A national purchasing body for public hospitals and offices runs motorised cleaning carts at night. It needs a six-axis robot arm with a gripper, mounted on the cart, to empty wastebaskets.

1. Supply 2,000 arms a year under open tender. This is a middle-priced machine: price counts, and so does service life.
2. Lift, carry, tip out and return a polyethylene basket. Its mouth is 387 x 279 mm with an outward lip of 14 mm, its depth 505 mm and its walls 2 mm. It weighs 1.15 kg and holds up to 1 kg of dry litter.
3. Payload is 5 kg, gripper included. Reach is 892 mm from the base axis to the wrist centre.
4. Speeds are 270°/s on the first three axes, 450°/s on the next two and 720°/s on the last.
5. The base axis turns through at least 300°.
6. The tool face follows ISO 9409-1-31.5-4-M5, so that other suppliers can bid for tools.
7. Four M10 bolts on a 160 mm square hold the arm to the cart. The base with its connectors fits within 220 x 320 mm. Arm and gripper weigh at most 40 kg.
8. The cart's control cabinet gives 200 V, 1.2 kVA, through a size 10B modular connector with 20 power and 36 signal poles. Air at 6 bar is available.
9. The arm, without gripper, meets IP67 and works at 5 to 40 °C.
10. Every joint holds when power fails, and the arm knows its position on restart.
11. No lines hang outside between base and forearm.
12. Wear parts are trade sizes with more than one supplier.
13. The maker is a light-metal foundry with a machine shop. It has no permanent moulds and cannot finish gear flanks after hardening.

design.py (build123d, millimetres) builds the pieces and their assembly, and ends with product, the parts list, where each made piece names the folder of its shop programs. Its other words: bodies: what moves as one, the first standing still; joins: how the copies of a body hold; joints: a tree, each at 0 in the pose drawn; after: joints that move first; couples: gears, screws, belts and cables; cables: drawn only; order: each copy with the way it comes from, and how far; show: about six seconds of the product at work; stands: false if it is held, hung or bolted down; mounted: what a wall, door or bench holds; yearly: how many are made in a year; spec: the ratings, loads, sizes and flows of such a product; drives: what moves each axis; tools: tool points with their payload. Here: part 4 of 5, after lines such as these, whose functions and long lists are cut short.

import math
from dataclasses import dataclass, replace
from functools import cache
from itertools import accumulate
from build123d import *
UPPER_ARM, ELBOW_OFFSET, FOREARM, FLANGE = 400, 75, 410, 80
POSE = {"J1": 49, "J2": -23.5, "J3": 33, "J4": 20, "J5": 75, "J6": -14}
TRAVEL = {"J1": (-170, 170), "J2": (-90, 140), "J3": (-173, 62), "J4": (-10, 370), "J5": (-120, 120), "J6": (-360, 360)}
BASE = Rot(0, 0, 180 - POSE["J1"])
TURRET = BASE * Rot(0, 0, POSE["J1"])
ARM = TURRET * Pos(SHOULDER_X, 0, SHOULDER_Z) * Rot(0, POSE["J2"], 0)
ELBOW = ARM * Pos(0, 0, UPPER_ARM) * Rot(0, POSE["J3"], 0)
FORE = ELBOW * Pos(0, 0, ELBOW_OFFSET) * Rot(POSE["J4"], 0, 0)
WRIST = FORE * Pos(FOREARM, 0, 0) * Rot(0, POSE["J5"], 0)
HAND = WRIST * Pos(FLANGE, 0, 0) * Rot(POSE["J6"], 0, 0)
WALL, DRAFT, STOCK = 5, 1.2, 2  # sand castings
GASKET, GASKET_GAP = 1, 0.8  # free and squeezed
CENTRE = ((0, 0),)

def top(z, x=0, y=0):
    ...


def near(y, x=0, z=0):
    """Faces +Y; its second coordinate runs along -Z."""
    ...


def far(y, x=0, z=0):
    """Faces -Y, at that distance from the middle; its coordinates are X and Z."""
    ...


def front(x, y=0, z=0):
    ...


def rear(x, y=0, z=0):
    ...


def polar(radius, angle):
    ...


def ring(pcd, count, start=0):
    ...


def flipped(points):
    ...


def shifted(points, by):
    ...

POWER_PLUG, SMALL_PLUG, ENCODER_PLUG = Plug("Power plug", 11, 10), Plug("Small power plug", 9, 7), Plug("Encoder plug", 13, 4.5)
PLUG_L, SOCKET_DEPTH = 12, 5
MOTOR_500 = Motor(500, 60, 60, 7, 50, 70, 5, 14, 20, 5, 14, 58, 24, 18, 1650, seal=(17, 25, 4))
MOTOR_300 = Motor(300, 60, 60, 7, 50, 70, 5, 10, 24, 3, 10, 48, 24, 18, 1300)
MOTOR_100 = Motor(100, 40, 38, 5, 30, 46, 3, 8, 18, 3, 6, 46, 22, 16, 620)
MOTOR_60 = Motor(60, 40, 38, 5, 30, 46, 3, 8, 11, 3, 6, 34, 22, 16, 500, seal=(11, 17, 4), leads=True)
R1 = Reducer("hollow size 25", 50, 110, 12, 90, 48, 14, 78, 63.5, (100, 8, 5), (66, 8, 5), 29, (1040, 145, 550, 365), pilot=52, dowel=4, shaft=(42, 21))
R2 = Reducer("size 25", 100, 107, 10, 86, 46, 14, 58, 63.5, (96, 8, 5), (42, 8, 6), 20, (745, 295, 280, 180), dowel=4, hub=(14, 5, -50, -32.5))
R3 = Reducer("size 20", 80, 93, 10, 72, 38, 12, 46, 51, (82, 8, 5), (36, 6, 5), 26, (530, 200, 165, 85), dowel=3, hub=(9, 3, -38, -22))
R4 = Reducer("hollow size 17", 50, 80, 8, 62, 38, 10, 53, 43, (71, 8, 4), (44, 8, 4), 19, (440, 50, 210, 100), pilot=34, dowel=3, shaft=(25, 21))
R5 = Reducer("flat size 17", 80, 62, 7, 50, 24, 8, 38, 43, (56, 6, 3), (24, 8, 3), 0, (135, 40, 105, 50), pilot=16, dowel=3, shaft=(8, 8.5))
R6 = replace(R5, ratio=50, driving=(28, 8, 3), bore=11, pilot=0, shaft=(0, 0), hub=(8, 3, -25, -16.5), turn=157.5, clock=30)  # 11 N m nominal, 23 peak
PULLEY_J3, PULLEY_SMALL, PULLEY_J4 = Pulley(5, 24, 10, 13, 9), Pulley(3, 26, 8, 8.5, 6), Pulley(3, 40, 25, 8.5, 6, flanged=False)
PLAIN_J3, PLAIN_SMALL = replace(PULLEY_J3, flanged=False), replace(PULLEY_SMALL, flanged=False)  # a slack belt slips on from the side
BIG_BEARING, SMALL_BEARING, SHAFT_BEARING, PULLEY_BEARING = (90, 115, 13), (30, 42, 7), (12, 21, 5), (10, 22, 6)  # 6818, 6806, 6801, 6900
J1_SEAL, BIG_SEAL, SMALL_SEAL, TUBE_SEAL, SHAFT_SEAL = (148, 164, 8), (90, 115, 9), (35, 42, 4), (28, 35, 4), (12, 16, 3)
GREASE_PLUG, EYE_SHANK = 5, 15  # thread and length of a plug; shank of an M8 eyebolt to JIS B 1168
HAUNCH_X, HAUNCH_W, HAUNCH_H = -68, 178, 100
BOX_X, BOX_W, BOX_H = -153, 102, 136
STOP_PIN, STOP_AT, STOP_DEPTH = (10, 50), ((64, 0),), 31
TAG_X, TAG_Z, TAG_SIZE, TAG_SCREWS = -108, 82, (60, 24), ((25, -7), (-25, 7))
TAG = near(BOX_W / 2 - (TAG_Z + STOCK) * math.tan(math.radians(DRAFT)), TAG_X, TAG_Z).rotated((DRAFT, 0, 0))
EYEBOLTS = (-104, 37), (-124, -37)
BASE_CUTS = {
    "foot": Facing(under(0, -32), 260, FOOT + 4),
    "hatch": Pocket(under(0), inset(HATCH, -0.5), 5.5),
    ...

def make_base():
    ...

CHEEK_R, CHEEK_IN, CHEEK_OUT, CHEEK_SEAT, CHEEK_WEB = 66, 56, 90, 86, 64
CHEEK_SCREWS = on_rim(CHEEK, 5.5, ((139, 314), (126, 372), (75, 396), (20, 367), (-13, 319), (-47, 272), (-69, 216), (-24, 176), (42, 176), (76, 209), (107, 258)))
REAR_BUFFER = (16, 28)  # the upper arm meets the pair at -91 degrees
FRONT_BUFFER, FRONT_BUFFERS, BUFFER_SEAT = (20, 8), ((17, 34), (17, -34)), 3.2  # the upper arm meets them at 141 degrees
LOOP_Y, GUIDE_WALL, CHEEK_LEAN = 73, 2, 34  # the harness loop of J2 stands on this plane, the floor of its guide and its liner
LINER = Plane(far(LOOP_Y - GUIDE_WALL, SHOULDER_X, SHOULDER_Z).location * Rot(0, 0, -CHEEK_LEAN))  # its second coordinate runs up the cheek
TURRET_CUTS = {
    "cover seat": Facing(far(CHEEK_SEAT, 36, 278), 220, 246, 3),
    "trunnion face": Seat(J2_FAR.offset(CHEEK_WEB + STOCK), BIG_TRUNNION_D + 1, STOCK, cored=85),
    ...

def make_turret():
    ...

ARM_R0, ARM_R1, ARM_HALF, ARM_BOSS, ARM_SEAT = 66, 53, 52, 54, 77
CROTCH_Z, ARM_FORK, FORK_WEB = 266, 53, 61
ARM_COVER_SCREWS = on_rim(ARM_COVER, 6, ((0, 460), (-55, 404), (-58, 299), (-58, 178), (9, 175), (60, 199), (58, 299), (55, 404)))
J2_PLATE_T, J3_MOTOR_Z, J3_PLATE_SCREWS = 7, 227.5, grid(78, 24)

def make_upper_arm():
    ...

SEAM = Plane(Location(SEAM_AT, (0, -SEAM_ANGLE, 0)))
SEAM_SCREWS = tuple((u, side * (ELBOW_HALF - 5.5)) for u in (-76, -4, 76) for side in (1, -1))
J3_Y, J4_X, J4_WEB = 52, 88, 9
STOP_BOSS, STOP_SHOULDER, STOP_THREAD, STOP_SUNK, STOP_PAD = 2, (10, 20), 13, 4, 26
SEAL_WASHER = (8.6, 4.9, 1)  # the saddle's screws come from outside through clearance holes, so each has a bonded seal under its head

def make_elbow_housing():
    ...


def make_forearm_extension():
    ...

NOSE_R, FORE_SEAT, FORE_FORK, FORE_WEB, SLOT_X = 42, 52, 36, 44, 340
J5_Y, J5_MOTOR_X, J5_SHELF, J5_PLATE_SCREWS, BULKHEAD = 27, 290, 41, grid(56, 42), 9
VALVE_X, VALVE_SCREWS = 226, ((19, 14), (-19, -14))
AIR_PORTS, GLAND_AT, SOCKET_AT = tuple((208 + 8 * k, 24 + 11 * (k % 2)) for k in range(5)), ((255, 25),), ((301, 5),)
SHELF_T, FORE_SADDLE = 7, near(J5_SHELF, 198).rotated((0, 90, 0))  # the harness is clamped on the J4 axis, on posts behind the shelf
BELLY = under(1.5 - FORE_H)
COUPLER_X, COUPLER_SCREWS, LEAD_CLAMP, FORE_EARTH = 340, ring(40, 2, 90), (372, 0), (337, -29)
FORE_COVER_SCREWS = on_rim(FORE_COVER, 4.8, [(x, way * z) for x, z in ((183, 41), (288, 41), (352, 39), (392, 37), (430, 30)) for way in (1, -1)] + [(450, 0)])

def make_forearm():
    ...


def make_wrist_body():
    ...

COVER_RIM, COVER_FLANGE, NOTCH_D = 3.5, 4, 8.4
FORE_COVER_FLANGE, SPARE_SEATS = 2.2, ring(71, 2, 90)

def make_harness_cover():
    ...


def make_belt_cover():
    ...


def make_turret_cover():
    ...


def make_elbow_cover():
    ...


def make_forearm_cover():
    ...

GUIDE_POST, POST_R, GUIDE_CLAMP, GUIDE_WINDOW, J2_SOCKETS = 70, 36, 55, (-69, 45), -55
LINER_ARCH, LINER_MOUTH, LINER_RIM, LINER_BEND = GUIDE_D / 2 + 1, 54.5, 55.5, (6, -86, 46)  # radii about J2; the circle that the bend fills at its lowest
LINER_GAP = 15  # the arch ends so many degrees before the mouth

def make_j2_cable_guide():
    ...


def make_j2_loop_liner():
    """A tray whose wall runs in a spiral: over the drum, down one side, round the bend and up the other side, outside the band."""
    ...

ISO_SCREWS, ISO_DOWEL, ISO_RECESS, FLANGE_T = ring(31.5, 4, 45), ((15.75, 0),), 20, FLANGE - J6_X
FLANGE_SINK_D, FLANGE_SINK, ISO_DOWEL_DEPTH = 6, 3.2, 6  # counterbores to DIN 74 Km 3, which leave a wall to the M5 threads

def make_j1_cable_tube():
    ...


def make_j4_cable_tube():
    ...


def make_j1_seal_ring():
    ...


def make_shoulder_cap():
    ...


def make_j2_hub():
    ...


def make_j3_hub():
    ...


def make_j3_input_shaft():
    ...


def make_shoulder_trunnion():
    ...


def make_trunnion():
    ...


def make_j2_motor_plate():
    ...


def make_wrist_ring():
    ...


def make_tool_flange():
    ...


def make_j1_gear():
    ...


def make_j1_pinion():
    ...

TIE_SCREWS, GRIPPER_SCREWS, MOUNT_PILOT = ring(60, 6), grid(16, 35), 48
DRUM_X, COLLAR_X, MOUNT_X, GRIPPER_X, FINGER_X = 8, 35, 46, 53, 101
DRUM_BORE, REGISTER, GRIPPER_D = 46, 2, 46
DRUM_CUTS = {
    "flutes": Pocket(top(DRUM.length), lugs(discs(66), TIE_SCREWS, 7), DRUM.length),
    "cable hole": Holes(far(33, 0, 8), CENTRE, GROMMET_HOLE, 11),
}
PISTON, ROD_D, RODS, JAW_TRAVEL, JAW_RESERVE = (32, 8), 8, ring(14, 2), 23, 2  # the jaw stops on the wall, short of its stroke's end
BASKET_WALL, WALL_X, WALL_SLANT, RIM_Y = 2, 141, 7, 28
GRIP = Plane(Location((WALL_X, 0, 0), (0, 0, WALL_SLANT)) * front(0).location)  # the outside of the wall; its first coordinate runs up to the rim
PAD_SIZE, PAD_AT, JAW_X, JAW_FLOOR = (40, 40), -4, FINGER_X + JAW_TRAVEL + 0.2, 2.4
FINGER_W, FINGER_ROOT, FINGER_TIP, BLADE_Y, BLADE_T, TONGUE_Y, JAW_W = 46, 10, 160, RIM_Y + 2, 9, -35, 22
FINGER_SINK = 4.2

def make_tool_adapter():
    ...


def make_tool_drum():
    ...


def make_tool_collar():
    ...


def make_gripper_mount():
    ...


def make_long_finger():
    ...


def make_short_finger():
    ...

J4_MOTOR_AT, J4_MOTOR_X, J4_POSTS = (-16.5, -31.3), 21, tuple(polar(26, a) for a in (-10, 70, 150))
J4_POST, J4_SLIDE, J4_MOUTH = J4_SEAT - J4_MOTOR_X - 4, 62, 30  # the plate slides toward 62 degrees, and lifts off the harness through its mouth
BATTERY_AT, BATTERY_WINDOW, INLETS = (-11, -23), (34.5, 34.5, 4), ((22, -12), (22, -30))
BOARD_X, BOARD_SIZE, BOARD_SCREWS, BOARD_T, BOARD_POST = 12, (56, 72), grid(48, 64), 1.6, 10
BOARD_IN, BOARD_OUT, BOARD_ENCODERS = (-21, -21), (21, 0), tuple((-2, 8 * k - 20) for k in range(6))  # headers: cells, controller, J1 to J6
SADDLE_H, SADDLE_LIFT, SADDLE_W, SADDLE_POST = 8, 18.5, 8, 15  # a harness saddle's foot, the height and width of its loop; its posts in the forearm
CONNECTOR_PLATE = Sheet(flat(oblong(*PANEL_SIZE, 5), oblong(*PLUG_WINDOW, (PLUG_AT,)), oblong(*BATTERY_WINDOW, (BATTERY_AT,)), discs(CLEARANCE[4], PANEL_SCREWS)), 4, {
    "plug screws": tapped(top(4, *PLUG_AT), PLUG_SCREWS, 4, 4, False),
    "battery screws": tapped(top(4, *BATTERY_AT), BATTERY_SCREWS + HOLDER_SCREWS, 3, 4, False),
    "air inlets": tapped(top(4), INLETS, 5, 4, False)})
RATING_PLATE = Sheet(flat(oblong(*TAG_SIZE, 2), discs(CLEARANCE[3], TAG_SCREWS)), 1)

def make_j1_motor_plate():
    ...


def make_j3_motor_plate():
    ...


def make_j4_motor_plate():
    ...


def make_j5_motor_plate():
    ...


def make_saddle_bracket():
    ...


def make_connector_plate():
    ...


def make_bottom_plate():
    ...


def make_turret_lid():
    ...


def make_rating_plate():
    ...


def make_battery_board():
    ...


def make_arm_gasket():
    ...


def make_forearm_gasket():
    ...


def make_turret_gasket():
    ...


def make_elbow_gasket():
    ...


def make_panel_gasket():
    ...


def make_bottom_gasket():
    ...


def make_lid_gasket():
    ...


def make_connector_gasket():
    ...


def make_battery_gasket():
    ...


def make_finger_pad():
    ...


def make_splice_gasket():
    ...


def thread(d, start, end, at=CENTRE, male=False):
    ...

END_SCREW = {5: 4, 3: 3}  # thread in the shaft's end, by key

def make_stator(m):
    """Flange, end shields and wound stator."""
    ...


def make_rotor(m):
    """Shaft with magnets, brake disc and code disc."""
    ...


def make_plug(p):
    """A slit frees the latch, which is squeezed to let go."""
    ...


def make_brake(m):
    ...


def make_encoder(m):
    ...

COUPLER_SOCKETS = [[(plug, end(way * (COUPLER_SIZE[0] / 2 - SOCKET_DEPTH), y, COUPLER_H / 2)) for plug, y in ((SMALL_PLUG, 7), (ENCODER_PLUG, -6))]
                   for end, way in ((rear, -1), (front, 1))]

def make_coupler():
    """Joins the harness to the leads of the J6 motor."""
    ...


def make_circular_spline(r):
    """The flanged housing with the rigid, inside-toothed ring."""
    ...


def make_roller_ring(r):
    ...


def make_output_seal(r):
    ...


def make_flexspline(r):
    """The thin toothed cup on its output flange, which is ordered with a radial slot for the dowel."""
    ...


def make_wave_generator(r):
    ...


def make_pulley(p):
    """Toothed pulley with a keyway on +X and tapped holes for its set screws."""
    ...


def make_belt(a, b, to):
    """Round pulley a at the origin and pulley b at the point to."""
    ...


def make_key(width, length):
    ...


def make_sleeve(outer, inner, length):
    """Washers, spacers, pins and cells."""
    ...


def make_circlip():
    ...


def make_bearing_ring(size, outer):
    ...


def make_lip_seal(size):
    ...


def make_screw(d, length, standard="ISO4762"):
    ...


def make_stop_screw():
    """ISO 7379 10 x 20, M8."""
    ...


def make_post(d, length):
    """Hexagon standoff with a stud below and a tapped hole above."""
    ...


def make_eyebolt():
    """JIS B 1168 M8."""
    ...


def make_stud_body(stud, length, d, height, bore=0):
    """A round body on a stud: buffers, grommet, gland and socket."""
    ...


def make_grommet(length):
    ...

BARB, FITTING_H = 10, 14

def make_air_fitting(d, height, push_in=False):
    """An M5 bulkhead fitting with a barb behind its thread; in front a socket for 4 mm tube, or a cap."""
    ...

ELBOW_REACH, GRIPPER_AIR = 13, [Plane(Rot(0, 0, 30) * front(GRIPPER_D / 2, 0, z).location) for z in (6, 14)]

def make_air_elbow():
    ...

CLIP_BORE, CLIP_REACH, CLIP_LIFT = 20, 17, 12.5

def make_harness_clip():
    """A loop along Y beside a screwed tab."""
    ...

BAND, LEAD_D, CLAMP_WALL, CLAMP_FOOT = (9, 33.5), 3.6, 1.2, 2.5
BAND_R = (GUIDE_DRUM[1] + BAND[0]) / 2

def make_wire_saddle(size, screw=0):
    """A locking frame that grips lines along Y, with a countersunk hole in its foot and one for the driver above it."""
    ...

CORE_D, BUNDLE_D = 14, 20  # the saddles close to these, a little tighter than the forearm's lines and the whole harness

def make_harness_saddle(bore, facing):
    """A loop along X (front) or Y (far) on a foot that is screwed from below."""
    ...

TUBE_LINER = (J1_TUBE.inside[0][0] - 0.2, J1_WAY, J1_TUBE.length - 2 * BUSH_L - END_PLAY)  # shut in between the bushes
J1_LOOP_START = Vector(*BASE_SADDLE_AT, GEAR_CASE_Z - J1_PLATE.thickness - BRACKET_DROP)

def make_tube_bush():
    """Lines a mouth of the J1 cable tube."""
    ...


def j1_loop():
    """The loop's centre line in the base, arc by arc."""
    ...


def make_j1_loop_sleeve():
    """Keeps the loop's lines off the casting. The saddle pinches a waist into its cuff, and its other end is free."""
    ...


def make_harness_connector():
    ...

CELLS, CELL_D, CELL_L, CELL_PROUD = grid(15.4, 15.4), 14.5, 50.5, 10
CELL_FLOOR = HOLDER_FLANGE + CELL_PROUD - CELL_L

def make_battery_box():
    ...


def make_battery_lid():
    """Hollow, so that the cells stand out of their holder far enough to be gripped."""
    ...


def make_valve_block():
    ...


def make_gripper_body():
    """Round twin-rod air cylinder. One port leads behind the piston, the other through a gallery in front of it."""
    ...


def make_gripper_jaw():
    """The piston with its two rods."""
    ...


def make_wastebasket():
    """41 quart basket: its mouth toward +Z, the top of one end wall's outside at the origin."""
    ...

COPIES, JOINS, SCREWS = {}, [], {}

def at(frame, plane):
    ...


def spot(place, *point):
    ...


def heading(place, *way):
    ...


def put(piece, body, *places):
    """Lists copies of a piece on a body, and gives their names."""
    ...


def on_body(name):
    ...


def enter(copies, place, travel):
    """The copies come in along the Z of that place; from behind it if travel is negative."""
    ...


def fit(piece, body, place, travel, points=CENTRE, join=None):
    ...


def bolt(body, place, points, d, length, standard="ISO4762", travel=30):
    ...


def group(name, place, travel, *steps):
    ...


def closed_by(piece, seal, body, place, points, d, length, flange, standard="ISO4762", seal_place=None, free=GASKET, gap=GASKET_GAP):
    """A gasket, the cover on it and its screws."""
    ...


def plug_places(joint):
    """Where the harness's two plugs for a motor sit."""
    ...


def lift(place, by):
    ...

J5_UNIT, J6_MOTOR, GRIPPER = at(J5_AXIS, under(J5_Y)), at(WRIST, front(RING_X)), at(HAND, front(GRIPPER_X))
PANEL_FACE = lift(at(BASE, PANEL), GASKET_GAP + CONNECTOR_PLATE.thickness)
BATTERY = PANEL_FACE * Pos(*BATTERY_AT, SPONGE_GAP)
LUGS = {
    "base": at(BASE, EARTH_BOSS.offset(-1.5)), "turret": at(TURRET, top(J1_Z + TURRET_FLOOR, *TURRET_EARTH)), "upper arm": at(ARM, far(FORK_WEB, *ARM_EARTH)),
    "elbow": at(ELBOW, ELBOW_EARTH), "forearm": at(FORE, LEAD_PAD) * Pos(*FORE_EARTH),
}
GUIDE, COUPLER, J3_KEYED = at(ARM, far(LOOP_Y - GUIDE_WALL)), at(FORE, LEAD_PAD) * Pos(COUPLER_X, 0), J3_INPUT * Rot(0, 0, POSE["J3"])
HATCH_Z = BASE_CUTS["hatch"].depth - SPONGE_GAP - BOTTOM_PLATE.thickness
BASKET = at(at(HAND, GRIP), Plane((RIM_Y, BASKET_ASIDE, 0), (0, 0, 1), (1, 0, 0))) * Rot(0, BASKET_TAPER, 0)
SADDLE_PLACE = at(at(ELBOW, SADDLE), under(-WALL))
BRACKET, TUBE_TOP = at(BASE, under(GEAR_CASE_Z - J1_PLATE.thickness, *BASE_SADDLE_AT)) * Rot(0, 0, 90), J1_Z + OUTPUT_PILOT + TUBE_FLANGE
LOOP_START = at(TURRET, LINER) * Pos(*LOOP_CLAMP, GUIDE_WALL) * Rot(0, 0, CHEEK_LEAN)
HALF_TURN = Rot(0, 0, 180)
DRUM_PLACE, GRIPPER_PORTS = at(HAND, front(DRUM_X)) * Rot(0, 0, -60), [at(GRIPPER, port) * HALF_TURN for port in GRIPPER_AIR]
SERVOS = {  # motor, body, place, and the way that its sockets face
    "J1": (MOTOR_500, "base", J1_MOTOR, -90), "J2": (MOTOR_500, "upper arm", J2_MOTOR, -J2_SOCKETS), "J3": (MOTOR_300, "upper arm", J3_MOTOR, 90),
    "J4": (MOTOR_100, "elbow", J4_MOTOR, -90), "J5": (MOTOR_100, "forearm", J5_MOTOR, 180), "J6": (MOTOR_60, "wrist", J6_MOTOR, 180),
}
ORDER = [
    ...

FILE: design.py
    *closed_by("Turret cover", "Turret gasket", "turret", at(TURRET, far(CHEEK_SEAT)), CHEEK_SCREWS, 3, 12, COVER_FLANGE),
    *closed_by("Harness cover", "Arm gasket", "upper arm", at(ARM, far(ARM_SEAT)), ARM_COVER_SCREWS, 4, 12, COVER_FLANGE),
    *closed_by("Belt cover", "Arm gasket", "upper arm", at(ARM, near(ARM_SEAT)), flipped(ARM_COVER_SCREWS), 4, 12, COVER_FLANGE, seal_place=at(ARM, far(-ARM_SEAT - GASKET_GAP))),
    *closed_by("Elbow cover", "Elbow gasket", "elbow", at(ELBOW, SEAM), SEAM_SCREWS, 4, 12, COVER_FLANGE),
    *closed_by("Forearm cover", "Forearm gasket", "forearm", at(FORE, near(FORE_SEAT)), FORE_COVER_SCREWS, 3, 8, FORE_COVER_FLANGE),
    *closed_by("Forearm cover", "Forearm gasket", "forearm", at(FORE, far(FORE_SEAT)), FORE_COVER_SCREWS, 3, 8, FORE_COVER_FLANGE),
    fit("Rating plate", "base", at(BASE, TAG), 20),
    bolt("base", at(BASE, TAG.offset(RATING_PLATE.thickness)), TAG_SCREWS, 3, 6, "ISO7380"),
    bolt("base", at(BASE, top(HAUNCH_H)), BASE_CUTS["earth"].at, 5, 8),
    fit("Eyebolt", "base", at(BASE, top(BOX_H - 1.5, *EYEBOLTS[0])), 20),
    fit("Eyebolt", "base", at(BASE, top(BOX_H - 1.5, *EYEBOLTS[1])) * Rot(0, 0, 50), 20),
    *[fit("Eyebolt", "turret", at(TURRET, TURRET_CUTS[name].plane.offset(-1.5)), 20, TURRET_CUTS[name].at) for name in ("eyebolt", "far eyebolt")],
    # gripper
    fit("Dowel 5x10", "hand", at(HAND, front(-ISO_DOWEL_DEPTH)), 30, ISO_DOWEL),
    fit("Tool adapter", "hand", at(HAND, rear(DRUM_X + REGISTER)) * HALF_TURN, -20),
    bolt("hand", at(HAND, front(DRUM_X + REGISTER - 4.5)), ISO_SCREWS, 5, 12),
    fit("Tool drum", "hand", DRUM_PLACE, 20),
    fit("Long grommet", "hand", at(DRUM_PLACE, DRUM_CUTS["cable hole"].plane), 20, join=("Tool drum-1", "press")),
    fit("Tool collar", "hand", at(HAND, rear(MOUNT_X)), -20),
    # the gripper's end switches and its part sensor come with it and are not drawn
    *group("gripper", GRIPPER, 20,
           enter(put("Gripper body", "hand", GRIPPER) + put("Gripper jaw", "jaw", GRIPPER), GRIPPER, 10),
           fit("Gripper mount", "hand", at(HAND, rear(GRIPPER_X)), 20),
           fit("Short grommet", "hand", at(HAND, rear(MOUNT_X - REGISTER)), 20, join=("Gripper mount-1", "press")),
           bolt("hand", at(HAND, rear(MOUNT_X - REGISTER)), GRIPPER_SCREWS, 4, 16)),
    bolt("hand", at(HAND, front(GRIPPER_X - 2)), TIE_SCREWS, 4, 50),
    enter(put("Air elbow", "hand", *GRIPPER_PORTS), GRIPPER_PORTS[0], 30),
    fit("Short finger", "jaw", HAND, 30) | {"from": heading(HAND, 1, 0, 0)},
    bolt("jaw", at(HAND, front(JAW_X + JAW_FLOOR)), RODS, 4, 10, "ISO7380"),
    fit("Finger pad", "jaw", at(HAND, GRIP.offset(-GASKET)), 10, join=("Short finger-1", "glue")),
    *group("long finger", at(HAND, near(0)), 80,
           fit("Long finger", "hand", HAND, 10),
           fit("Finger pad", "hand", at(HAND, GRIP.offset(BASKET_WALL)), 40, join=("Long finger-1", "glue")) | {"from": heading(HAND, 0, 0, 1)}),
    bolt("hand", at(HAND, front(FINGER_X + FINGER_ROOT - FINGER_SINK)), GRIPPER_SCREWS, 4, 12, travel=50),
    enter(put("Wastebasket", "hand", BASKET), at(at(HAND, GRIP), rear(0)), 70) | {"aside": {copy: heading(HAND, -JAW_TRAVEL, 0, 0) for copy in on_body("jaw")}},
]


# ---------------------------------------------------------------- cables and air lines
FRAMES = {"base": BASE, "turret": TURRET, "upper arm": ARM, "elbow": ELBOW, "forearm": FORE, "wrist": WRIST, "hand": HAND}
POWER, ENCODER, AIR, LEAD, EARTH = "#d9731a plastic", "#2f8f46 plastic", "#3b7fd0 plastic", "black rubber", "#9db81e plastic"

POWER_D, BRAKE_D, ENCODER_D, TOOL_D, AIR_D, EARTH_D = dict.fromkeys(POSE, 4.5) | {"J1": 6.5, "J2": 5}, 3, 4, 4.5, 4, 3
OWN_BRAKE_LINE = ("J2", "J3")  # so that their power cables stay thin enough for the J2 loop
# Where each line lies in the harness: in the core that reaches the forearm, in the whole round bundle, and in the flat band of the J2 loop
CORE_LAY = dict(zip(("J6 power", "J6 encoder", "tool", "air", "spare air", "J5 power", "J5 encoder", "earth"), CENTRE + ring(9.8, 7)))
OUTER_LAY = {"J3 brake": (8.6, -90), "J3 encoder": (9, -68), "J3 power": (9.4, -41), "J4 power": (9.4, -13), "J4 encoder": (9.2, 13),
             "J2 power": (9.6, 41), "J2 encoder": (9, 69), "J2 brake": (8.6, 91)}
ROUND_LAY = {line: (u - 2.3, v) for line, (u, v) in (CORE_LAY | {line: polar(*p) for line, p in OUTER_LAY.items()}).items()}
CLAMPED_LAY = {line: (0.87 * u, 0.87 * v) for line, (u, v) in ROUND_LAY.items()}  # pressed together in the base saddle
OUTER_LAYER = {"J3 brake": BRAKE_D, **{f"J{k} power": POWER_D[f"J{k}"] for k in (3, 4, 5, 6)}, "tool": TOOL_D, "J2 power": POWER_D["J2"], "J2 brake": BRAKE_D}
INNER_LAYER = {"earth": EARTH_D, **{f"J{k} encoder": ENCODER_D for k in (3, 4, 5, 6)}, "air": AIR_D, "spare air": AIR_D, "J2 encoder": ENCODER_D}
BAND_LAY = {line: (side * (BAND[0] - max(layer.values())) / 2, edge - (d + sum(layer.values())) / 2)
            for side, layer in ((1, OUTER_LAYER), (-1, INNER_LAYER)) for (line, d), edge in zip(layer.items(), accumulate(layer.values()))}
UPRIGHT_LAY = {line: (v, u) for line, (u, v) in BAND_LAY.items()}
FAN = [line for pair in zip(INNER_LAYER, OUTER_LAYER) for line in pair if "J2" not in line]  # staggered side by side in the guide's sleeve


def via(body, *points, place=None, lay=ROUND_LAY):
    """Points (x, y, z, and the heading there) in a link's frame, or in that of a place on it."""
    frame = place or FRAMES[body]
    return [(body, Vector(spot(frame, *p[:3])), Vector(heading(frame, *p[3:])).normalized(), lay) for p in points]


def strand(line, way, across):
    """One line of a harness that follows the way without twisting."""
    across, before, points = Vector(across), way[0][2], []
    for body, point, ahead, lay in way:
        across, before = across - (before + ahead) * (across.dot(ahead) / (1 + before.dot(ahead))), ahead
        points.append((body, point + across * lay[line][0] + ahead.cross(across) * lay[line][1], ahead, lay))
    return points


def twisted(angle):
    """The round bundle, turned about its own line."""
    return {line: tuple(Vector(p).rotate(Axis.Z, angle))[:2] for line, p in ROUND_LAY.items()}


def cable(d, finish, *runs):
    return {"d": d, "finish": finish, "through": [[body, [round(v, 2) for v in point], [round(v, 3) for v in ahead]] for run in runs for body, point, ahead, _ in run]}


def circling(radius, angle, y, way=1):
    """A point on a circle round the Y axis, heading anticlockwise (1) or clockwise (-1)."""
    x, z = polar(radius, angle)
    return x, y, z, -way * z, 0, way * x


PINS_X, BAND_Y, FORK_RUN = BOX_X - 2 * GASKET_GAP - CONNECTOR_PLATE.thickness + 12, -LOOP_Y - CLAMP_FOOT - BAND[1] / 2, -FORK_WEB - CLIP_LIFT
BOARD_TOP = at(BASE, top(HATCH_Z + BOARD_POST + BOARD_T, BOARD_X))
FROM_THE_PANEL = [
    *via("base", (PINS_X, 14, 96, 1, 0, 0)),
    *via("base", (-76, 33, 73, 1, 0.55, -0.1), lay=UPRIGHT_LAY),
]
# slack in the encoder cables, so that the bottom plate comes down with its board
SERVICE_LOOP = via("base", (28, 50, 33, -0.5, 1, 0), (-26, 69, 34, -1, 0, 0), (-48, 69, 55, 0, 0, 1))
J1_BENDS = [(*arc @ t, *arc % t) for arc in j1_loop() for t in (0.5, 1)]  # nothing holds the lines here; their twist grows along the loop and the tube
UP_THE_TURRET = [
    *via("base", *[(way * SADDLE_W / 2, 0, 0, 1, 0, 0) for way in (-1, 1)], place=BASE * Pos(J1_LOOP_START), lay=CLAMPED_LAY),
    *[via("base", point, lay=twisted(POSE["J1"] * k / (len(J1_BENDS) + 3)))[0] for k, point in enumerate(J1_BENDS, 1)],
    *via("turret", (0, 0, TUBE_TOP - 4, 0, 0, 1), (-3, -7, 213, -0.4, -0.9, 1), (-10, -24, 220.5, -0.4, -1, 0), (-23, -62, 216, -0.2, -1, 0), lay=twisted(POSE["J1"])),
]
UP_THE_ARM = via("upper arm", (0, -20, 125, 0, 0, 1))
INTO_THE_ELBOW = UP_THE_ARM + [
    *via("upper arm", (0, -43, 185, 0, -0.55, 1), (0, FORK_RUN, 265, 0, 0, 1), (0, FORK_RUN, 340, 0, 0, 1)),
    *via("upper arm", (0, -79, UPPER_ARM - 24, 0, 0, 1), (0, -55, UPPER_ARM, 0, 1, 0)),
    *via("elbow", (0, -42, 0, 0, 1, 0)),
]
INTO_THE_FOREARM = INTO_THE_ELBOW + [
    *via("elbow", (-6, 0, SADDLE_LIFT, 1, 0, 0), (3, 0, SADDLE_LIFT, 1, 0, 0), place=SADDLE_PLACE, lay=CORE_LAY),
    *via("elbow", (-68, 8, 34, 0, 0.4, 1), (-30, 12, ELBOW_OFFSET, 1, -0.2, 0), (14, 0, ELBOW_OFFSET, 1, 0, 0), lay=CORE_LAY),
    *via("forearm", (J4_X + 10, 0, 0, 1, 0, 0), (FORE_SADDLE.origin.X + SADDLE_W / 2, J5_SHELF - SHELF_T - SADDLE_POST - SADDLE_LIFT, 0, 1, 0, 0), lay=CORE_LAY),
]
PAST_THE_J5_MOTOR = INTO_THE_FOREARM + via("forearm", (J5_MOTOR_X - 30, -53, 0, 1, 0, 0), lay=CORE_LAY)
# The leads of the J6 motor leave the wrist along J5 and lie in a loose turn under the cover, so that they wind and twist over their whole length.
LEAD_Y, LEAD_LAY = -FORE_WEB - STOCK - CLAMP_FOOT - LEAD_D / 2, {"J6 power": (LEAD_D / 2, 0), "J6 encoder": (-LEAD_D / 2, 0)}
OUT_OF_THE_WRIST = [
    *via("wrist", (0, 3.8 - MOTOR_60.body / 2, 0, 0, -1, 0), lay=LEAD_LAY),
    *via("forearm", (-2, -36, 7, 0, -1, 0), (-12, -55.5, -6, -0.4, 0, -1), circling(23, 265, -55), circling(23, 20, -55), circling(22, 105, -55),
         place=FORE * Pos(FOREARM, 0, 0), lay=LEAD_LAY),
    *via("forearm", (390, -54, 8, -1, 0.2, -1.1), (LEAD_CLAMP[0] + 2, LEAD_Y, 0, -1, 0, 0), (LEAD_CLAMP[0] - 3, LEAD_Y, 0, -1, 0, 0), lay=LEAD_LAY),
]


def from_board(line):
    return via("base", (*BOARD_ENCODERS[int(line[1]) - 1], 0, 0, 0, 1), place=BOARD_TOP)


def in_the_base(line):
    if "encoder" in line:
        return from_board(line) + via("base", (-7, -18, 30, -1, 0, 0), (-23, -39, 26, -0.1, -1, -0.2), (-37, -57, 19, -1, 0, -0.3))
    return via("base", (PINS_X, -18, 96, 1, 0, 0), (-78, -36, 80, 1, -0.4, -0.3), (-52, -63, 56, 0.25, -0.2, -1))


def up_the_turret(line):
    """Encoder cables start on the board, the others at the panel."""
    rise = strand(line, UP_THE_TURRET, (0, 0, -1))
    if "encoder" in line:
        x, y = BOARD_ENCODERS[int(line[1]) - 1]
        return from_board(line) + via("base", (x + 12, y + 9, 15, 4, 3, 0.4), place=BOARD_TOP) + strand(line, SERVICE_LOOP, (0, 0, 1)) + rise
    return strand(line, FROM_THE_PANEL, (0, 0, 1)) + rise


def round_shoulder(line):
    """The J2 loop between its two saddles. Over the whole travel its bend rolls about 73 along the liner, and no line bends tighter than on the drum: a radius of 7.7 diameters."""
    out, row = BAND_LAY[line]
    height, drum, arch = GUIDE_WALL + CLAMP_FOOT + BAND[1] / 2 + row, BAND_R + out, LINER_ARCH + GUIDE_WALL + BAND[0] / 2 + out
    sag = 5 + math.radians(TRAVEL["J2"][1] - POSE["J2"]) * drum / 2
    mouth = LINER_MOUTH - BAND[0] / 2 + out
    wall = mouth + (LINER_MOUTH - LINER_BEND[0] - LINER_BEND[2]) * sag / LINER_BEND[1]
    arcs = ((0, 0), arch, range(180, LINER_GAP, -30)), ((0, -5), mouth, (0,)), (((wall - drum) / 2, -sag), (wall + drum) / 2, range(0, -181, -30)), ((0, 0), drum, (180,))
    loop = [(*shifted((polar(radius, angle),), centre)[0], height, *polar(1, angle - 90), 0) for centre, radius, angles in arcs for angle in angles]
    wound = (GUIDE_CLAMP + 180 - CHEEK_LEAN + POSE["J2"]) / 2, GUIDE_CLAMP
    return (via("turret", (BAND_R - POST_R - out, -4, height - GUIDE_WALL, 0, 1, 0), place=LOOP_START)
            + via("turret", (-arch, LINER_BEND[1], height, 0, 1, 0), *loop, place=at(TURRET, LINER))
            + via("upper arm", *[circling(drum, angle, BAND_Y - row, -1) for angle in wound]))


def through_shoulder(line, way):
    """From the loop into the guide's sleeve, which turns with the lines, then round the front of the motor and on up the arm."""
    (out, row), k = BAND_LAY[line], FAN.index(line)
    angle, leaving, y = 27 - 5.25 * k, 85 - 5.5 * k, -15 - out
    (x, z), (dx, dz) = polar(POST_R + 0.6 * out, angle), polar(16, leaving)
    fan = via("upper arm", circling(BAND_R + out, angle + 24, BAND_Y - row, -1), (x, BAND_Y - row + 16, z, 0, 1, 0), (x, -32, z, 0, 1, 0),
              (x + dx, y, z + dz, dx, 0, dz), (32 + 2 * k, y, 50, -0.1, 0, 1))
    return round_shoulder(line) + fan + strand(line, way, heading(ARM, 1, 0, 0))


def harness(line, way):
    return up_the_turret(line) + through_shoulder(line, way)


def motor_cables(joint, route, ending=(0, 0, 0, 0, 0, -1), plugs=None, sizes=None):
    """Power, encoder and any brake line, each along route(line); an ending other than straight in is measured from each plug's back."""
    m, body = SERVOS[joint][:2]
    lines = list(zip(("power", "encoder"), sizes or (POWER_D[joint], ENCODER_D), (POWER, ENCODER), plugs or plug_places(joint)))
    if joint in OWN_BRAKE_LINE:
        lines.append(("brake", BRAKE_D, LEAD, plug_places(joint)[0] * Pos(4, 0)))
    return [cable(d, finish, route(f"{joint} {kind}"), via("forearm" if m.leads else body, ending, place=lift(place, PLUG_L))) for kind, d, finish, place in lines]


def to_j2_motor(line):
    out, row = BAND_LAY[line]
    return up_the_turret(line) + round_shoulder(line) + via("upper arm", *[circling(BAND_R + out, J2_SOCKETS + before, BAND_Y - row, -1) for before in (72, 34)])


def at_lug(body, angle, way):
    """An earth lead arrives at (-1) or leaves (1) a link's lug on that side."""
    return via(body, (*polar(4, angle), 2, *polar(way, angle), 0.4 * way), place=LUGS[body])


PORT_Z = BELLY.origin.Z + BARB
PORTS = [(x, -y) for x, y in AIR_PORTS]
(GLAND_X, GLAND_Y), (SOCKET_X, SOCKET_Y) = flipped(GLAND_AT + SOCKET_AT)
GLAND_MOUTH, SOCKET_Z = via("forearm", (GLAND_X, GLAND_Y, BELLY.origin.Z - 24, 0, 0, -1)), BELLY.origin.Z + 10
# One coiled cord leaves the gland, and splits into the gripper's three leads; its coil draws out by 190 as the wrist moves
CORD_D, COIL_R, COIL_TURNS, COIL = 5, 7, 12, at(FORE, Plane((257, -28, -86), z_dir=(0.12, 0.3, -1)))
COILS = via("forearm", *[(*polar(COIL_R, 90 * k), CORD_D * k / 4, *polar(1, 90 * k + 90), 0.11) for k in range(4 * COIL_TURNS + 1)], place=COIL)
SPLITTER = via("forearm", (267, -9, -149, 0.7, 0.3, -1), (271, -7.5, -154.5, 0.7, 0.3, -1))
SLEEVE = via("forearm", (299, -10, -153, 1, -0.3, 0.5), (318, -18, -140, 1, -0.5, 0.8))


def from_inlet(k):
    return via("base", (*INLETS[k], -BARB, 0, 0, -1), place=PANEL_FACE) + via("base", (-100 - 4 * k, 4, 82 - 6 * k, 0.3, 1, 0.2))


CABLES = [
    *motor_cables("J1", in_the_base),
    *motor_cables("J2", to_j2_motor, (0, -2, -0.2, 0, 1, -0.1)),
    *motor_cables("J3", lambda line: harness(line, UP_THE_ARM)),
    *motor_cables("J4", lambda line: harness(line, INTO_THE_ELBOW)),
    *motor_cables("J5", lambda line: harness(line, INTO_THE_FOREARM)),
    *motor_cables("J6", lambda line: harness(line, PAST_THE_J5_MOTOR)),
    *motor_cables("J6", lambda line: strand(line, OUT_OF_THE_WRIST, heading(FORE, -1, 0, 0.36)),
                  plugs=[at(COUPLER, floor) for _, floor in COUPLER_SOCKETS[1]], sizes=(LEAD_D, LEAD_D)),
    # tool signals, air to the valves and to the spare port; from the valves the exhaust, the gripper's two lines and the second valve's line to its capped port
    cable(TOOL_D, LEAD, harness("tool", INTO_THE_FOREARM), via("forearm", (265, 8, -29, 1, 0, -0.2), (SOCKET_X - 6, SOCKET_Y + 6, SOCKET_Z + 1, 1, -0.4, -0.5))),
    cable(AIR_D, AIR, from_inlet(0), harness("air", INTO_THE_FOREARM)[1:], via("forearm", (VALVE_X - 5, 22, 4, 0, 1, 0), (VALVE_X - 5, J5_SHELF, 4, 0, 1, 0))),
    cable(AIR_D, AIR, from_inlet(1), harness("spare air", INTO_THE_FOREARM)[1:], via("forearm", (*PORTS[2], PORT_Z, 0, 0, -1))),
    *[cable(AIR_D, AIR, via("forearm", (VALVE_X + 9 * side, J5_SHELF, -4, 0, -1, 0), (x, 0, -10, 0, -1, -0.3), (x, y, PORT_Z, 0, 0, -1)))
      for side, (x, y) in zip((-1, 0, 1), PORTS[:1] + PORTS[3:])],
    cable(AIR_D, AIR, via("forearm", (VALVE_X + 2, J5_SHELF, 4, 0, -1, 0), (VALVE_X - 2, -10, 12, 0, -1, -0.3), (*PORTS[1], PORT_Z, 0, 0, -1))),
    cable(3, LEAD, via("forearm", (VALVE_X + 9, J5_SHELF, 4, 0, -1, 0), (262, 2, -25, 1, -0.3, -0.4), (SOCKET_X - 7, SOCKET_Y, SOCKET_Z + 1, 1, 0, -0.5))),
    cable(CORD_D, LEAD, via("forearm", (SOCKET_X - 6, SOCKET_Y - 6, SOCKET_Z + 1, -1, -0.4, 0.5), (GLAND_X + 16, GLAND_Y + 3, -24, -1, -0.2, 0),
                            (GLAND_X, GLAND_Y, -40, 0, 0, -1)), GLAND_MOUTH, COILS, SPLITTER[:1]),
    # earth from link to link
    cable(EARTH_D, EARTH, via("base", (PINS_X, -24, 85, 1, 0, 0), (-128, -34, 66, 0, 0, -1)), at_lug("base", 90, -1)),
    cable(EARTH_D, EARTH, up_the_turret("earth")[:-3], via("turret", (-2, 24, 218, 0, 1, 0), (-17, 44, 216, -1, 0, -0.1)), at_lug("turret", 90, -1)),
    cable(EARTH_D, EARTH, at_lug("turret", 190, 1), via("turret", (-48, -15, 212, 0.2, -1, 0)), up_the_turret("earth")[-1:],
          through_shoulder("earth", INTO_THE_ELBOW[:2]), via("upper arm", (16, -68, 255, 0.3, -0.1, 1)), at_lug("upper arm", -90, -1)),
    cable(EARTH_D, EARTH, at_lug("upper arm", 120, 1), strand("earth", INTO_THE_FOREARM, heading(ARM, 1, 0, 0))[3:10],
          via("elbow", (-30, 24, 72, 1, 0.3, 0.5)), at_lug("elbow", 215, -1)),
    cable(EARTH_D, EARTH, at_lug("elbow", -80, 1), via("elbow", (-8, 12, 88, -0.1, -1, -0.7)),
          strand("earth", PAST_THE_J5_MOTOR, heading(ARM, 1, 0, 0))[11:], via("forearm", (310, -53, -21, 1, 0, -0.4)), at_lug("forearm", 170, -1)),
    # the cells to the board, and the board to the connector
    cable(3, "red plastic", via("base", (0, 0, CELL_FLOOR - 3, 0, 0, -1), place=BATTERY), via("base", (-88, 22, 36, 0.6, 1, -1), (-58, 36, 22, 1, 0, 0), (-13, 6, 36, 0.4, -1, 0)),
          via("base", (*BOARD_IN, 0, 0, 0, -1), place=BOARD_TOP)),
    cable(7, ENCODER, via("base", (*BOARD_OUT, 0, 0, 0, 1), place=BOARD_TOP),
          via("base", (18, 24, 60, -0.6, 0.6, 1), (-34, 36, 93, -1, 0, 0.2), (-72, 35, 96, -1, -0.2, 0.1), (PINS_X, -5, 104, -1, 0, 0))),
    # outside: two air lines, the leads of two end switches, and through the drum that of a part sensor
    # all are long enough for the whole of J5 with a turn of J6 wound on
    *[cable(AIR_D, LEAD, via("forearm", (x, y, PORT_Z - BARB - FITTING_H, 0, 0, -1), (214, 1 + 8 * k, -122 - 4 * k, -0.2, 0.9, -1), (251, 102 + 8 * k, -273 - 4 * k, 1, 0.15, -0.65)),
            via("hand", (134, 92 - 5 * k, -100, -0.6, -0.6, 1)), via("hand", (ELBOW_REACH, 0, 5, -1, 0, 0), place=GRIPPER_PORTS[k]))
      for k, (x, y) in enumerate(PORTS[3:])],
    cable(4, LEAD, SPLITTER[1:], via("forearm", (300, 32, -193, 0.8, 0.8, -0.8)),
          via("hand", (109, 68, -108, 0, -0.2, 1), (84, 37, -53, -0.6, -0.6, 1), (62, 14, -18, -0.3, -0.4, 1))),
    cable(4, LEAD, SPLITTER[1:], via("forearm", (283, 14, -200, 0.25, 0.4, -1), (322, 30, -254, 1, 0.1, -0.1)),
          via("hand", (123, 53, -106, -0.55, -0.4, 1), (64, 8, -21.5, -0.4, -0.3, 1))),
    cable(4, LEAD, SPLITTER[1:], SLEEVE, via("forearm", (356, -51, -71, 0.7, 0.1, 1)), via("hand", (-44, -52, -50, 0, -0.6, 1), (-6, -60, -31, 1, 0.2, 0.1)),
          via("hand", (0, 0, 3, 0, 0, -1), (0, 0, -8, 0, 0, -1), place=at(DRUM_PLACE, DRUM_CUTS["cable hole"].plane)),
          via("hand", (MOUNT_X - 5, 0, 0, 1, 0, 0), (GRIPPER_X, 0, 0, 1, 0, 0))),
    cable(10, LEAD, SPLITTER),
    cable(9, LEAD, SLEEVE),
]


def placed(piece, shape):
    return [place * shape for _, _, place in COPIES[piece]]


if __name__ == "__main__":
    assembly = Compound(children=[
        *placed("Base", make_base()),  # Base
        *placed("Turret", make_turret()),  # Turret
        *placed("Upper arm", make_upper_arm()),  # Upper arm
        *placed("Elbow housing", make_elbow_housing()),  # Elbow housing
        *placed("Forearm extension", make_forearm_extension()),  # Forearm extension
        *placed("Forearm", make_forearm()),  # Forearm
        *placed("Wrist body", make_wrist_body()),  # Wrist body
        *placed("Belt cover", make_belt_cover()),  # Belt cover
        *placed("Harness cover", make_harness_cover()),  # Harness cover
        *placed("Turret cover", make_turret_cover()),  # Turret cover
        *placed("Elbow cover", make_elbow_cover()),  # Elbow cover
        *placed("Forearm cover", make_forearm_cover()),  # Forearm cover
        *placed("Shoulder cap", make_shoulder_cap()),  # Shoulder cap
        *placed("J2 hub", make_j2_hub()),  # J2 hub
        *placed("J3 hub", make_j3_hub()),  # J3 hub
        *placed("J3 input shaft", make_j3_input_shaft()),  # J3 input shaft
        *placed("Shoulder trunnion", make_shoulder_trunnion()),  # Shoulder trunnion
        *placed("Trunnion", make_trunnion()),  # Trunnion
        *placed("J2 motor plate", make_j2_motor_plate()),  # J2 motor plate
        *placed("J1 cable tube", make_j1_cable_tube()),  # J1 cable tube
        *placed("J4 cable tube", make_j4_cable_tube()),  # J4 cable tube
        *placed("J2 cable guide", make_j2_cable_guide()),  # J2 cable guide
        *placed("J1 seal ring", make_j1_seal_ring()),  # J1 seal ring
        *placed("J1 gear", make_j1_gear()),  # J1 gear
        *placed("J1 pinion", make_j1_pinion()),  # J1 pinion
        *placed("Wrist ring", make_wrist_ring()),  # Wrist ring
        *placed("Tool flange", make_tool_flange()),  # Tool flange
        *placed("Tool adapter", make_tool_adapter()),  # Tool adapter
        *placed("Tool drum", make_tool_drum()),  # Tool drum
        *placed("Tool collar", make_tool_collar()),  # Tool collar
        *placed("Gripper mount", make_gripper_mount()),  # Gripper mount
        *placed("Long finger", make_long_finger()),  # Long finger
        *placed("Short finger", make_short_finger()),  # Short finger
        *placed("J1 motor plate", make_j1_motor_plate()),  # J1 motor plate
        *placed("J3 motor plate", make_j3_motor_plate()),  # J3 motor plate
        *placed("J4 motor plate", make_j4_motor_plate()),  # J4 motor plate
        *placed("J5 motor plate", make_j5_motor_plate()),  # J5 motor plate
        *placed("Connector plate", make_connector_plate()),  # Connector plate
        *placed("Bottom plate", make_bottom_plate()),  # Bottom plate
        *placed("Turret lid", make_turret_lid()),  # Turret lid
        *placed("Rating plate", make_rating_plate()),  # Rating plate
        *placed("Battery board", make_battery_board()),  # Battery board
        *placed("Arm gasket", make_arm_gasket()),  # Arm gasket
        *placed("Forearm gasket", make_forearm_gasket()),  # Forearm gasket
        *placed("Turret gasket", make_turret_gasket()),  # Turret gasket
        *placed("Elbow gasket", make_elbow_gasket()),  # Elbow gasket
        *placed("Panel gasket", make_panel_gasket()),  # Panel gasket
        *placed("Bottom gasket", make_bottom_gasket()),  # Bottom gasket
        *placed("Lid gasket", make_lid_gasket()),  # Lid gasket
        *placed("Splice gasket", make_splice_gasket()),  # Splice gasket
        *placed("Connector gasket", make_connector_gasket()),  # Connector gasket
        *placed("Battery gasket", make_battery_gasket()),  # Battery gasket
        *placed("Finger pad", make_finger_pad()),  # Finger pad
        *placed("J2 loop liner", make_j2_loop_liner()),  # J2 loop liner
        *placed("Saddle bracket", make_saddle_bracket()),  # Saddle bracket
        *placed("Stator 500 W", make_stator(MOTOR_500)),  # Stator 500 W
        *placed("Rotor 500 W", make_rotor(MOTOR_500)),  # Rotor 500 W
        *placed("Brake 500 W", make_brake(MOTOR_500)),  # Brake 500 W
        *placed("Encoder 500 W", make_encoder(MOTOR_500)),  # Encoder 500 W
        *placed("Oil seal 500 W", make_lip_seal(MOTOR_500.seal)),  # Oil seal 500 W
        *placed("Stator 300 W", make_stator(MOTOR_300)),  # Stator 300 W
        *placed("Rotor 300 W", make_rotor(MOTOR_300)),  # Rotor 300 W
        *placed("Brake 300 W", make_brake(MOTOR_300)),  # Brake 300 W
        *placed("Encoder 300 W", make_encoder(MOTOR_300)),  # Encoder 300 W
        *placed("Stator 100 W", make_stator(MOTOR_100)),  # Stator 100 W
        *placed("Rotor 100 W", make_rotor(MOTOR_100)),  # Rotor 100 W
        *placed("Brake 100 W", make_brake(MOTOR_100)),  # Brake 100 W
        *placed("Encoder 100 W", make_encoder(MOTOR_100)),  # Encoder 100 W
        *placed("Stator 60 W", make_stator(MOTOR_60)),  # Stator 60 W
        *placed("Rotor 60 W", make_rotor(MOTOR_60)),  # Rotor 60 W
        *placed("Brake 60 W", make_brake(MOTOR_60)),  # Brake 60 W
        *placed("Encoder 60 W", make_encoder(MOTOR_60)),  # Encoder 60 W
        *placed("Oil seal 60 W", make_lip_seal(MOTOR_60.seal)),  # Oil seal 60 W
        *placed("J1 circular spline", make_circular_spline(R1)),  # J1 circular spline
        *placed("J1 roller ring", make_roller_ring(R1)),  # J1 roller ring
        *placed("J1 output seal", make_output_seal(R1)),  # J1 output seal
        *placed("J1 flexspline", make_flexspline(R1)),  # J1 flexspline
        *placed("J1 wave generator", make_wave_generator(R1)),  # J1 wave generator
        *placed("J2 circular spline", make_circular_spline(R2)),  # J2 circular spline
        *placed("J2 roller ring", make_roller_ring(R2)),  # J2 roller ring
        *placed("J2 output seal", make_output_seal(R2)),  # J2 output seal
        *placed("J2 flexspline", make_flexspline(R2)),  # J2 flexspline
        *placed("J2 wave generator", make_wave_generator(R2)),  # J2 wave generator
        *placed("J3 circular spline", make_circular_spline(R3)),  # J3 circular spline
        *placed("J3 roller ring", make_roller_ring(R3)),  # J3 roller ring
        *placed("J3 output seal", make_output_seal(R3)),  # J3 output seal
        *placed("J3 flexspline", make_flexspline(R3)),  # J3 flexspline
        *placed("J3 wave generator", make_wave_generator(R3)),  # J3 wave generator
        *placed("J4 circular spline", make_circular_spline(R4)),  # J4 circular spline
        *placed("J4 roller ring", make_roller_ring(R4)),  # J4 roller ring
        *placed("J4 output seal", make_output_seal(R4)),  # J4 output seal
        *placed("J4 flexspline", make_flexspline(R4)),  # J4 flexspline
        *placed("J4 wave generator", make_wave_generator(R4)),  # J4 wave generator
        *placed("J5 circular spline", make_circular_spline(R5)),  # J5 circular spline
        *placed("J5 roller ring", make_roller_ring(R5)),  # J5 roller ring
        *placed("J5 output seal", make_output_seal(R5)),  # J5 output seal
        *placed("J5 flexspline", make_flexspline(R5)),  # J5 flexspline
        *placed("J5 wave generator", make_wave_generator(R5)),  # J5 wave generator
        *placed("J6 circular spline", make_circular_spline(R6)),  # J6 circular spline
        *placed("J6 roller ring", make_roller_ring(R6)),  # J6 roller ring
        *placed("J6 output seal", make_output_seal(R6)),  # J6 output seal
        *placed("J6 flexspline", make_flexspline(R6)),  # J6 flexspline
        *placed("J6 wave generator", make_wave_generator(R6)),  # J6 wave generator
        *placed("J3 pulley", make_pulley(PLAIN_J3)),  # J3 pulley
        *placed("J3 motor pulley", make_pulley(PULLEY_J3)),  # J3 motor pulley
        *placed("J5 pulley", make_pulley(PLAIN_SMALL)),  # J5 pulley
        *placed("J4 pulley", make_pulley(PULLEY_J4)),  # J4 pulley
        *placed("J4 motor pulley", make_pulley(PULLEY_SMALL)),  # J4 motor pulley
        *placed("Small pulley", make_pulley(PULLEY_SMALL)),  # Small pulley
        *placed("J3 belt", make_belt(PULLEY_J3, PULLEY_J3, (0, UPPER_ARM - J3_MOTOR_Z))),  # J3 belt
        *placed("J4 belt", make_belt(PULLEY_J4, PULLEY_SMALL, J4_MOTOR_AT)),  # J4 belt
        *placed("J5 belt", make_belt(PULLEY_SMALL, PULLEY_SMALL, (J5_MOTOR_X - FOREARM, 0))),  # J5 belt
        *placed("Bearing 6818 inner ring", make_bearing_ring(BIG_BEARING, False)),  # Bearing 6818 inner ring
        *placed("Bearing 6818 outer ring", make_bearing_ring(BIG_BEARING, True)),  # Bearing 6818 outer ring
        *placed("Bearing 6806 inner ring", make_bearing_ring(SMALL_BEARING, False)),  # Bearing 6806 inner ring
        *placed("Bearing 6806 outer ring", make_bearing_ring(SMALL_BEARING, True)),  # Bearing 6806 outer ring
        *placed("Bearing 6801 inner ring", make_bearing_ring(SHAFT_BEARING, False)),  # Bearing 6801 inner ring
        *placed("Bearing 6801 outer ring", make_bearing_ring(SHAFT_BEARING, True)),  # Bearing 6801 outer ring
        *placed("Bearing 6900 inner ring", make_bearing_ring(PULLEY_BEARING, False)),  # Bearing 6900 inner ring
        *placed("Bearing 6900 outer ring", make_bearing_ring(PULLEY_BEARING, True)),  # Bearing 6900 outer ring
        *placed("Seal 148", make_lip_seal(J1_SEAL)),  # Seal 148
        *placed("Seal 90", make_lip_seal(BIG_SEAL)),  # Seal 90
        *placed("Seal 35", make_lip_seal(SMALL_SEAL)),  # Seal 35
        *placed("Seal 28", make_lip_seal(TUBE_SEAL)),  # Seal 28
        *placed("Seal 12", make_lip_seal(SHAFT_SEAL)),  # Seal 12
        *placed("Circlip", make_circlip()),  # Circlip

        *placed("Key 5x14", make_key(5, 14)),  # Key 5x14
        *placed("Key 3x10", make_key(3, 10)),  # Key 3x10
        *placed("Key 3x6", make_key(3, 6)),  # Key 3x6
        *placed("End washer 18", make_sleeve(18, 4.3, 1.5)),  # End washer 18
        *placed("End washer 12", make_sleeve(12, 3.2, 1)),  # End washer 12
        *placed("End washer 10", make_sleeve(10.5, 3.2, 1)),  # End washer 10
        *placed("Seal washer", make_sleeve(*SEAL_WASHER)),  # Seal washer
        *placed("Stop pin", make_sleeve(STOP_PIN[0], 0, STOP_PIN[1])),  # Stop pin
        *placed("Stop screw", make_stop_screw()),  # Stop screw
        *placed("Stop sleeve", make_sleeve(STOP_PAD, STOP_SHOULDER[0], STOP_SHOULDER[1] - STOP_SUNK)),  # Stop sleeve
        *placed("Grease plug", make_screw(GREASE_PLUG, GREASE_PLUG, "ISO4026")),  # Grease plug
        *placed("Dowel 3x10", make_sleeve(3, 0, 10)),  # Dowel 3x10
        *placed("Dowel 4x12", make_sleeve(4, 0, 12)),  # Dowel 4x12
        *placed("Dowel 5x10", make_sleeve(5, 0, 10)),  # Dowel 5x10
        *placed("J4 post", make_post(4, J4_POST)),  # J4 post
        *placed("Guide post", make_post(3, GUIDE_POST)),  # Guide post
        *placed("End cap", make_sleeve(21.3, 0, 4)),  # End cap
        *placed("Hole plug", make_sleeve(12.2, 0, 5)),  # Hole plug
        *placed("Standoff", make_sleeve(4.2, 3, BOARD_POST)),  # Standoff
        *placed("Cell", make_sleeve(CELL_D, 0, CELL_L)),  # Cell
        *placed("J2 buffer", make_stud_body(4, 8, *REAR_BUFFER)),  # J2 buffer
        *placed("J2 front buffer", make_stud_body(4, 6, *FRONT_BUFFER)),  # J2 front buffer
        *placed("Long grommet", make_grommet(11)),  # Long grommet
        *placed("Short grommet", make_grommet(9)),  # Short grommet
        *placed("Capped port", make_air_fitting(8, 3)),  # Capped port
        *placed("Silencer", make_air_fitting(8, 3)),  # Silencer
        *placed("Air fitting", make_air_fitting(9, FITTING_H, True)),  # Air fitting
        *placed("Earth lug", make_sleeve(8, 4.3, 1)),  # Earth lug
        *placed("Harness saddle", make_harness_saddle(CORE_D, front)),  # Harness saddle
        *placed("Base saddle", make_harness_saddle(BUNDLE_D, far)),  # Base saddle
        *placed("Forearm saddle", make_harness_saddle(CORE_D, far)),  # Forearm saddle
        *placed("Saddle post", make_post(4, SADDLE_POST)),  # Saddle post
        *placed("Tube bush", make_tube_bush()),  # Tube bush
        *placed("Tube liner", make_sleeve(*TUBE_LINER)),  # Tube liner
        *placed("J1 loop sleeve", make_j1_loop_sleeve()),  # J1 loop sleeve
        *placed("Band saddle", make_wire_saddle(BAND, BAND_R - POST_R)),  # Band saddle
        *placed("Lead saddle", make_wire_saddle((2 * LEAD_D, LEAD_D))),  # Lead saddle
        *placed("Cable gland", make_stud_body(12, 6, 16, 24, CORD_D)),  # Cable gland
        *placed("Tool socket", make_stud_body(20, 10, 28, 6)),  # Tool socket
        *placed("Air elbow", make_air_elbow()),  # Air elbow
        *placed("Power plug", make_plug(POWER_PLUG)),  # Power plug
        *placed("Small power plug", make_plug(SMALL_PLUG)),  # Small power plug
        *placed("Encoder plug", make_plug(ENCODER_PLUG)),  # Encoder plug
        *placed("J6 coupler", make_coupler()),  # J6 coupler
        *placed("Eyebolt", make_eyebolt()),  # Eyebolt
        *placed("Harness clip", make_harness_clip()),  # Harness clip
        *placed("Harness connector", make_harness_connector()),  # Harness connector
        *placed("Battery box", make_battery_box()),  # Battery box
        *placed("Battery lid", make_battery_lid()),  # Battery lid
        *placed("Valve block", make_valve_block()),  # Valve block
        *placed("Gripper body", make_gripper_body()),  # Gripper body
        *placed("Gripper jaw", make_gripper_jaw()),  # Gripper jaw
        *placed("Wastebasket", make_wastebasket()),  # Wastebasket
        *placed("Screw M3x6", make_screw(3, 6)),  # Screw M3x6
        *placed("Screw M3x8", make_screw(3, 8)),  # Screw M3x8
        *placed("Screw M3x12", make_screw(3, 12)),  # Screw M3x12
        *placed("Screw M3x14", make_screw(3, 14)),  # Screw M3x14
        *placed("Screw M3x16", make_screw(3, 16)),  # Screw M3x16
        *placed("Screw M3x20", make_screw(3, 20)),  # Screw M3x20
        *placed("Screw M4x6", make_screw(4, 6)),  # Screw M4x6
        *placed("Screw M4x8", make_screw(4, 8)),  # Screw M4x8
        *placed("Screw M4x10", make_screw(4, 10)),  # Screw M4x10
        *placed("Screw M4x12", make_screw(4, 12)),  # Screw M4x12
        *placed("Screw M4x16", make_screw(4, 16)),  # Screw M4x16
        *placed("Screw M4x50", make_screw(4, 50)),  # Screw M4x50
        *placed("Screw M5x8", make_screw(5, 8)),  # Screw M5x8
        *placed("Screw M5x12", make_screw(5, 12)),  # Screw M5x12
        *placed("Screw M5x16", make_screw(5, 16)),  # Screw M5x16
        *placed("Screw M5x18", make_screw(5, 18)),  # Screw M5x18
        *placed("Screw M5x20", make_screw(5, 20)),  # Screw M5x20
        *placed("Screw M5x25", make_screw(5, 25)),  # Screw M5x25
        *placed("Screw M6x10", make_screw(6, 10)),  # Screw M6x10
        *placed("Screw M6x20", make_screw(6, 20)),  # Screw M6x20
        *placed("Button screw M3x6", make_screw(3, 6, "ISO7380")),  # Button screw M3x6
        *placed("Button screw M4x10", make_screw(4, 10, "ISO7380")),  # Button screw M4x10
        *placed("Countersunk screw M4x12", make_screw(4, 12, "ISO10642")),  # Countersunk screw M4x12
        *placed("Countersunk screw M3x8", make_screw(3, 8, "ISO10642")),  # Countersunk screw M3x8
        *placed("Countersunk screw M3x10", make_screw(3, 10, "ISO10642")),  # Countersunk screw M3x10
        *placed("Countersunk screw M3x12", make_screw(3, 12, "ISO10642")),  # Countersunk screw M3x12
        *placed("Set screw M3x3", make_screw(3, 3, "ISO4026")),  # Set screw M3x3
    ])

# ---------------------------------------------------------------- product
YELLOW, CHARCOAL, BLACK, SILVER = "#f0d50e paint", "#2b2c2e paint", "black anodised", "aluminium"
CAST, DIE_CAST, BAR, STRONG_BAR, SHEET = "aluminium A356", "aluminium A380", "aluminium 6061-T6", "aluminium 7075-T6", "aluminium 5052-H32"
ALLOY_STEEL, GEAR_STEEL, TRACK_STEEL, PLATE = "alloy steel 42CrMo4", "case-hardening steel 16MnCr5", "steel C45", "mild steel S235"
MADE = {
    "Base": (CAST, CHARCOAL),
    "Turret": (CAST, YELLOW),
    "Upper arm": (CAST, YELLOW),
    "Elbow housing": (CAST, YELLOW),
    "Forearm extension": (CAST, YELLOW),
    "Forearm": (CAST, YELLOW),
    "Wrist body": (CAST, YELLOW),
    "Belt cover": (DIE_CAST, YELLOW),
    "Harness cover": (DIE_CAST, YELLOW),
    "Turret cover": (DIE_CAST, YELLOW),
    "Elbow cover": (DIE_CAST, YELLOW),
    "Forearm cover": (DIE_CAST, YELLOW),
    "Shoulder cap": (BAR, YELLOW),
    "J2 hub": (STRONG_BAR, "aluminium"),
    "J3 hub": (STRONG_BAR, "aluminium"),
    "J3 input shaft": (ALLOY_STEEL, "steel"),
    "Shoulder trunnion": (STRONG_BAR, "aluminium"),
    "Trunnion": (STRONG_BAR, "aluminium"),
    "J2 motor plate": (STRONG_BAR, "aluminium"),
    "J1 cable tube": (TRACK_STEEL, "steel"),
    "J4 cable tube": (STRONG_BAR, "aluminium"),
    "J2 cable guide": ("acetal (POM)", "white plastic"),
    "J1 seal ring": (TRACK_STEEL, "steel"),
    "J1 gear": (GEAR_STEEL, "steel"),
    "J1 pinion": (GEAR_STEEL, "steel"),
    "Wrist ring": (STRONG_BAR, BLACK),
    "Tool flange": ("stainless steel 303", "stainless steel"),
    "Tool adapter": (BAR, SILVER),
    "Tool drum": (BAR, BLACK),
    "Tool collar": (BAR, SILVER),
    "Gripper mount": (BAR, BLACK),
    "Long finger": (BAR, BLACK),
    "Short finger": (BAR, BLACK),
    "J1 motor plate": (PLATE, "zinc steel"),
    "J3 motor plate": (PLATE, "zinc steel"),
    "J4 motor plate": (PLATE, "zinc steel"),
    "J5 motor plate": (PLATE, "zinc steel"),
    "Connector plate": (PLATE, CHARCOAL),
    "Bottom plate": (SHEET, "aluminium"),
    "Turret lid": (SHEET, YELLOW),
    "Rating plate": (SHEET, YELLOW),
    "Battery board": ("FR4", "green plastic"),
    "Arm gasket": ("rubber NBR", "black rubber"),
    "Forearm gasket": ("rubber NBR", "black rubber"),
    "Turret gasket": ("rubber NBR", "black rubber"),
    "Elbow gasket": ("rubber NBR", "black rubber"),
    "Panel gasket": ("rubber NBR", "black rubber"),
    "Bottom gasket": ("foam", "black rubber"),
    "Lid gasket": ("rubber NBR", "black rubber"),
    "Splice gasket": ("rubber NBR", "black rubber"),
    "Connector gasket": ("rubber NBR", "black rubber"),
    "Battery gasket": ("foam", "black rubber"),
    "Finger pad": ("rubber NBR", "black rubber"),
    "J2 loop liner": ("acetal (POM)", "white plastic"),
    "Saddle bracket": (PLATE, "zinc steel"),
}


def bought(name, finish, material="steel", **more):
    return {"bought": name, "finish": finish, "material": material, **more}


def motor_pieces(m):
    name = f"AC servo motor 200 V {m.watts} W, {'up to 6000 rpm, ' * (m.square < 60)}flange {m.square}, with {'oil seal, ' * bool(m.seal)}{'flying leads, ' * m.leads}24 V spring brake and absolute encoder"
    tapped_end = {"threads": thread(END_SCREW[m.key], m.reach, m.reach - 10)} if m.seal else {}
    seal = {f"Oil seal {m.watts} W": bought(name, "black rubber", "rubber NBR")} if m.seal else {}
    return {**seal,
            f"Stator {m.watts} W": bought(name, "black paint", grams=round(0.55 * m.grams)),
            f"Rotor {m.watts} W": bought(name, "steel", grams=round(0.2 * m.grams), **tapped_end),
            f"Brake {m.watts} W": bought(name, "zinc steel", grams=round(0.21 * m.grams)),
            f"Encoder {m.watts} W": bought(name, "#c0281e plastic", "PBT-GF30", grams=round(0.04 * m.grams))}
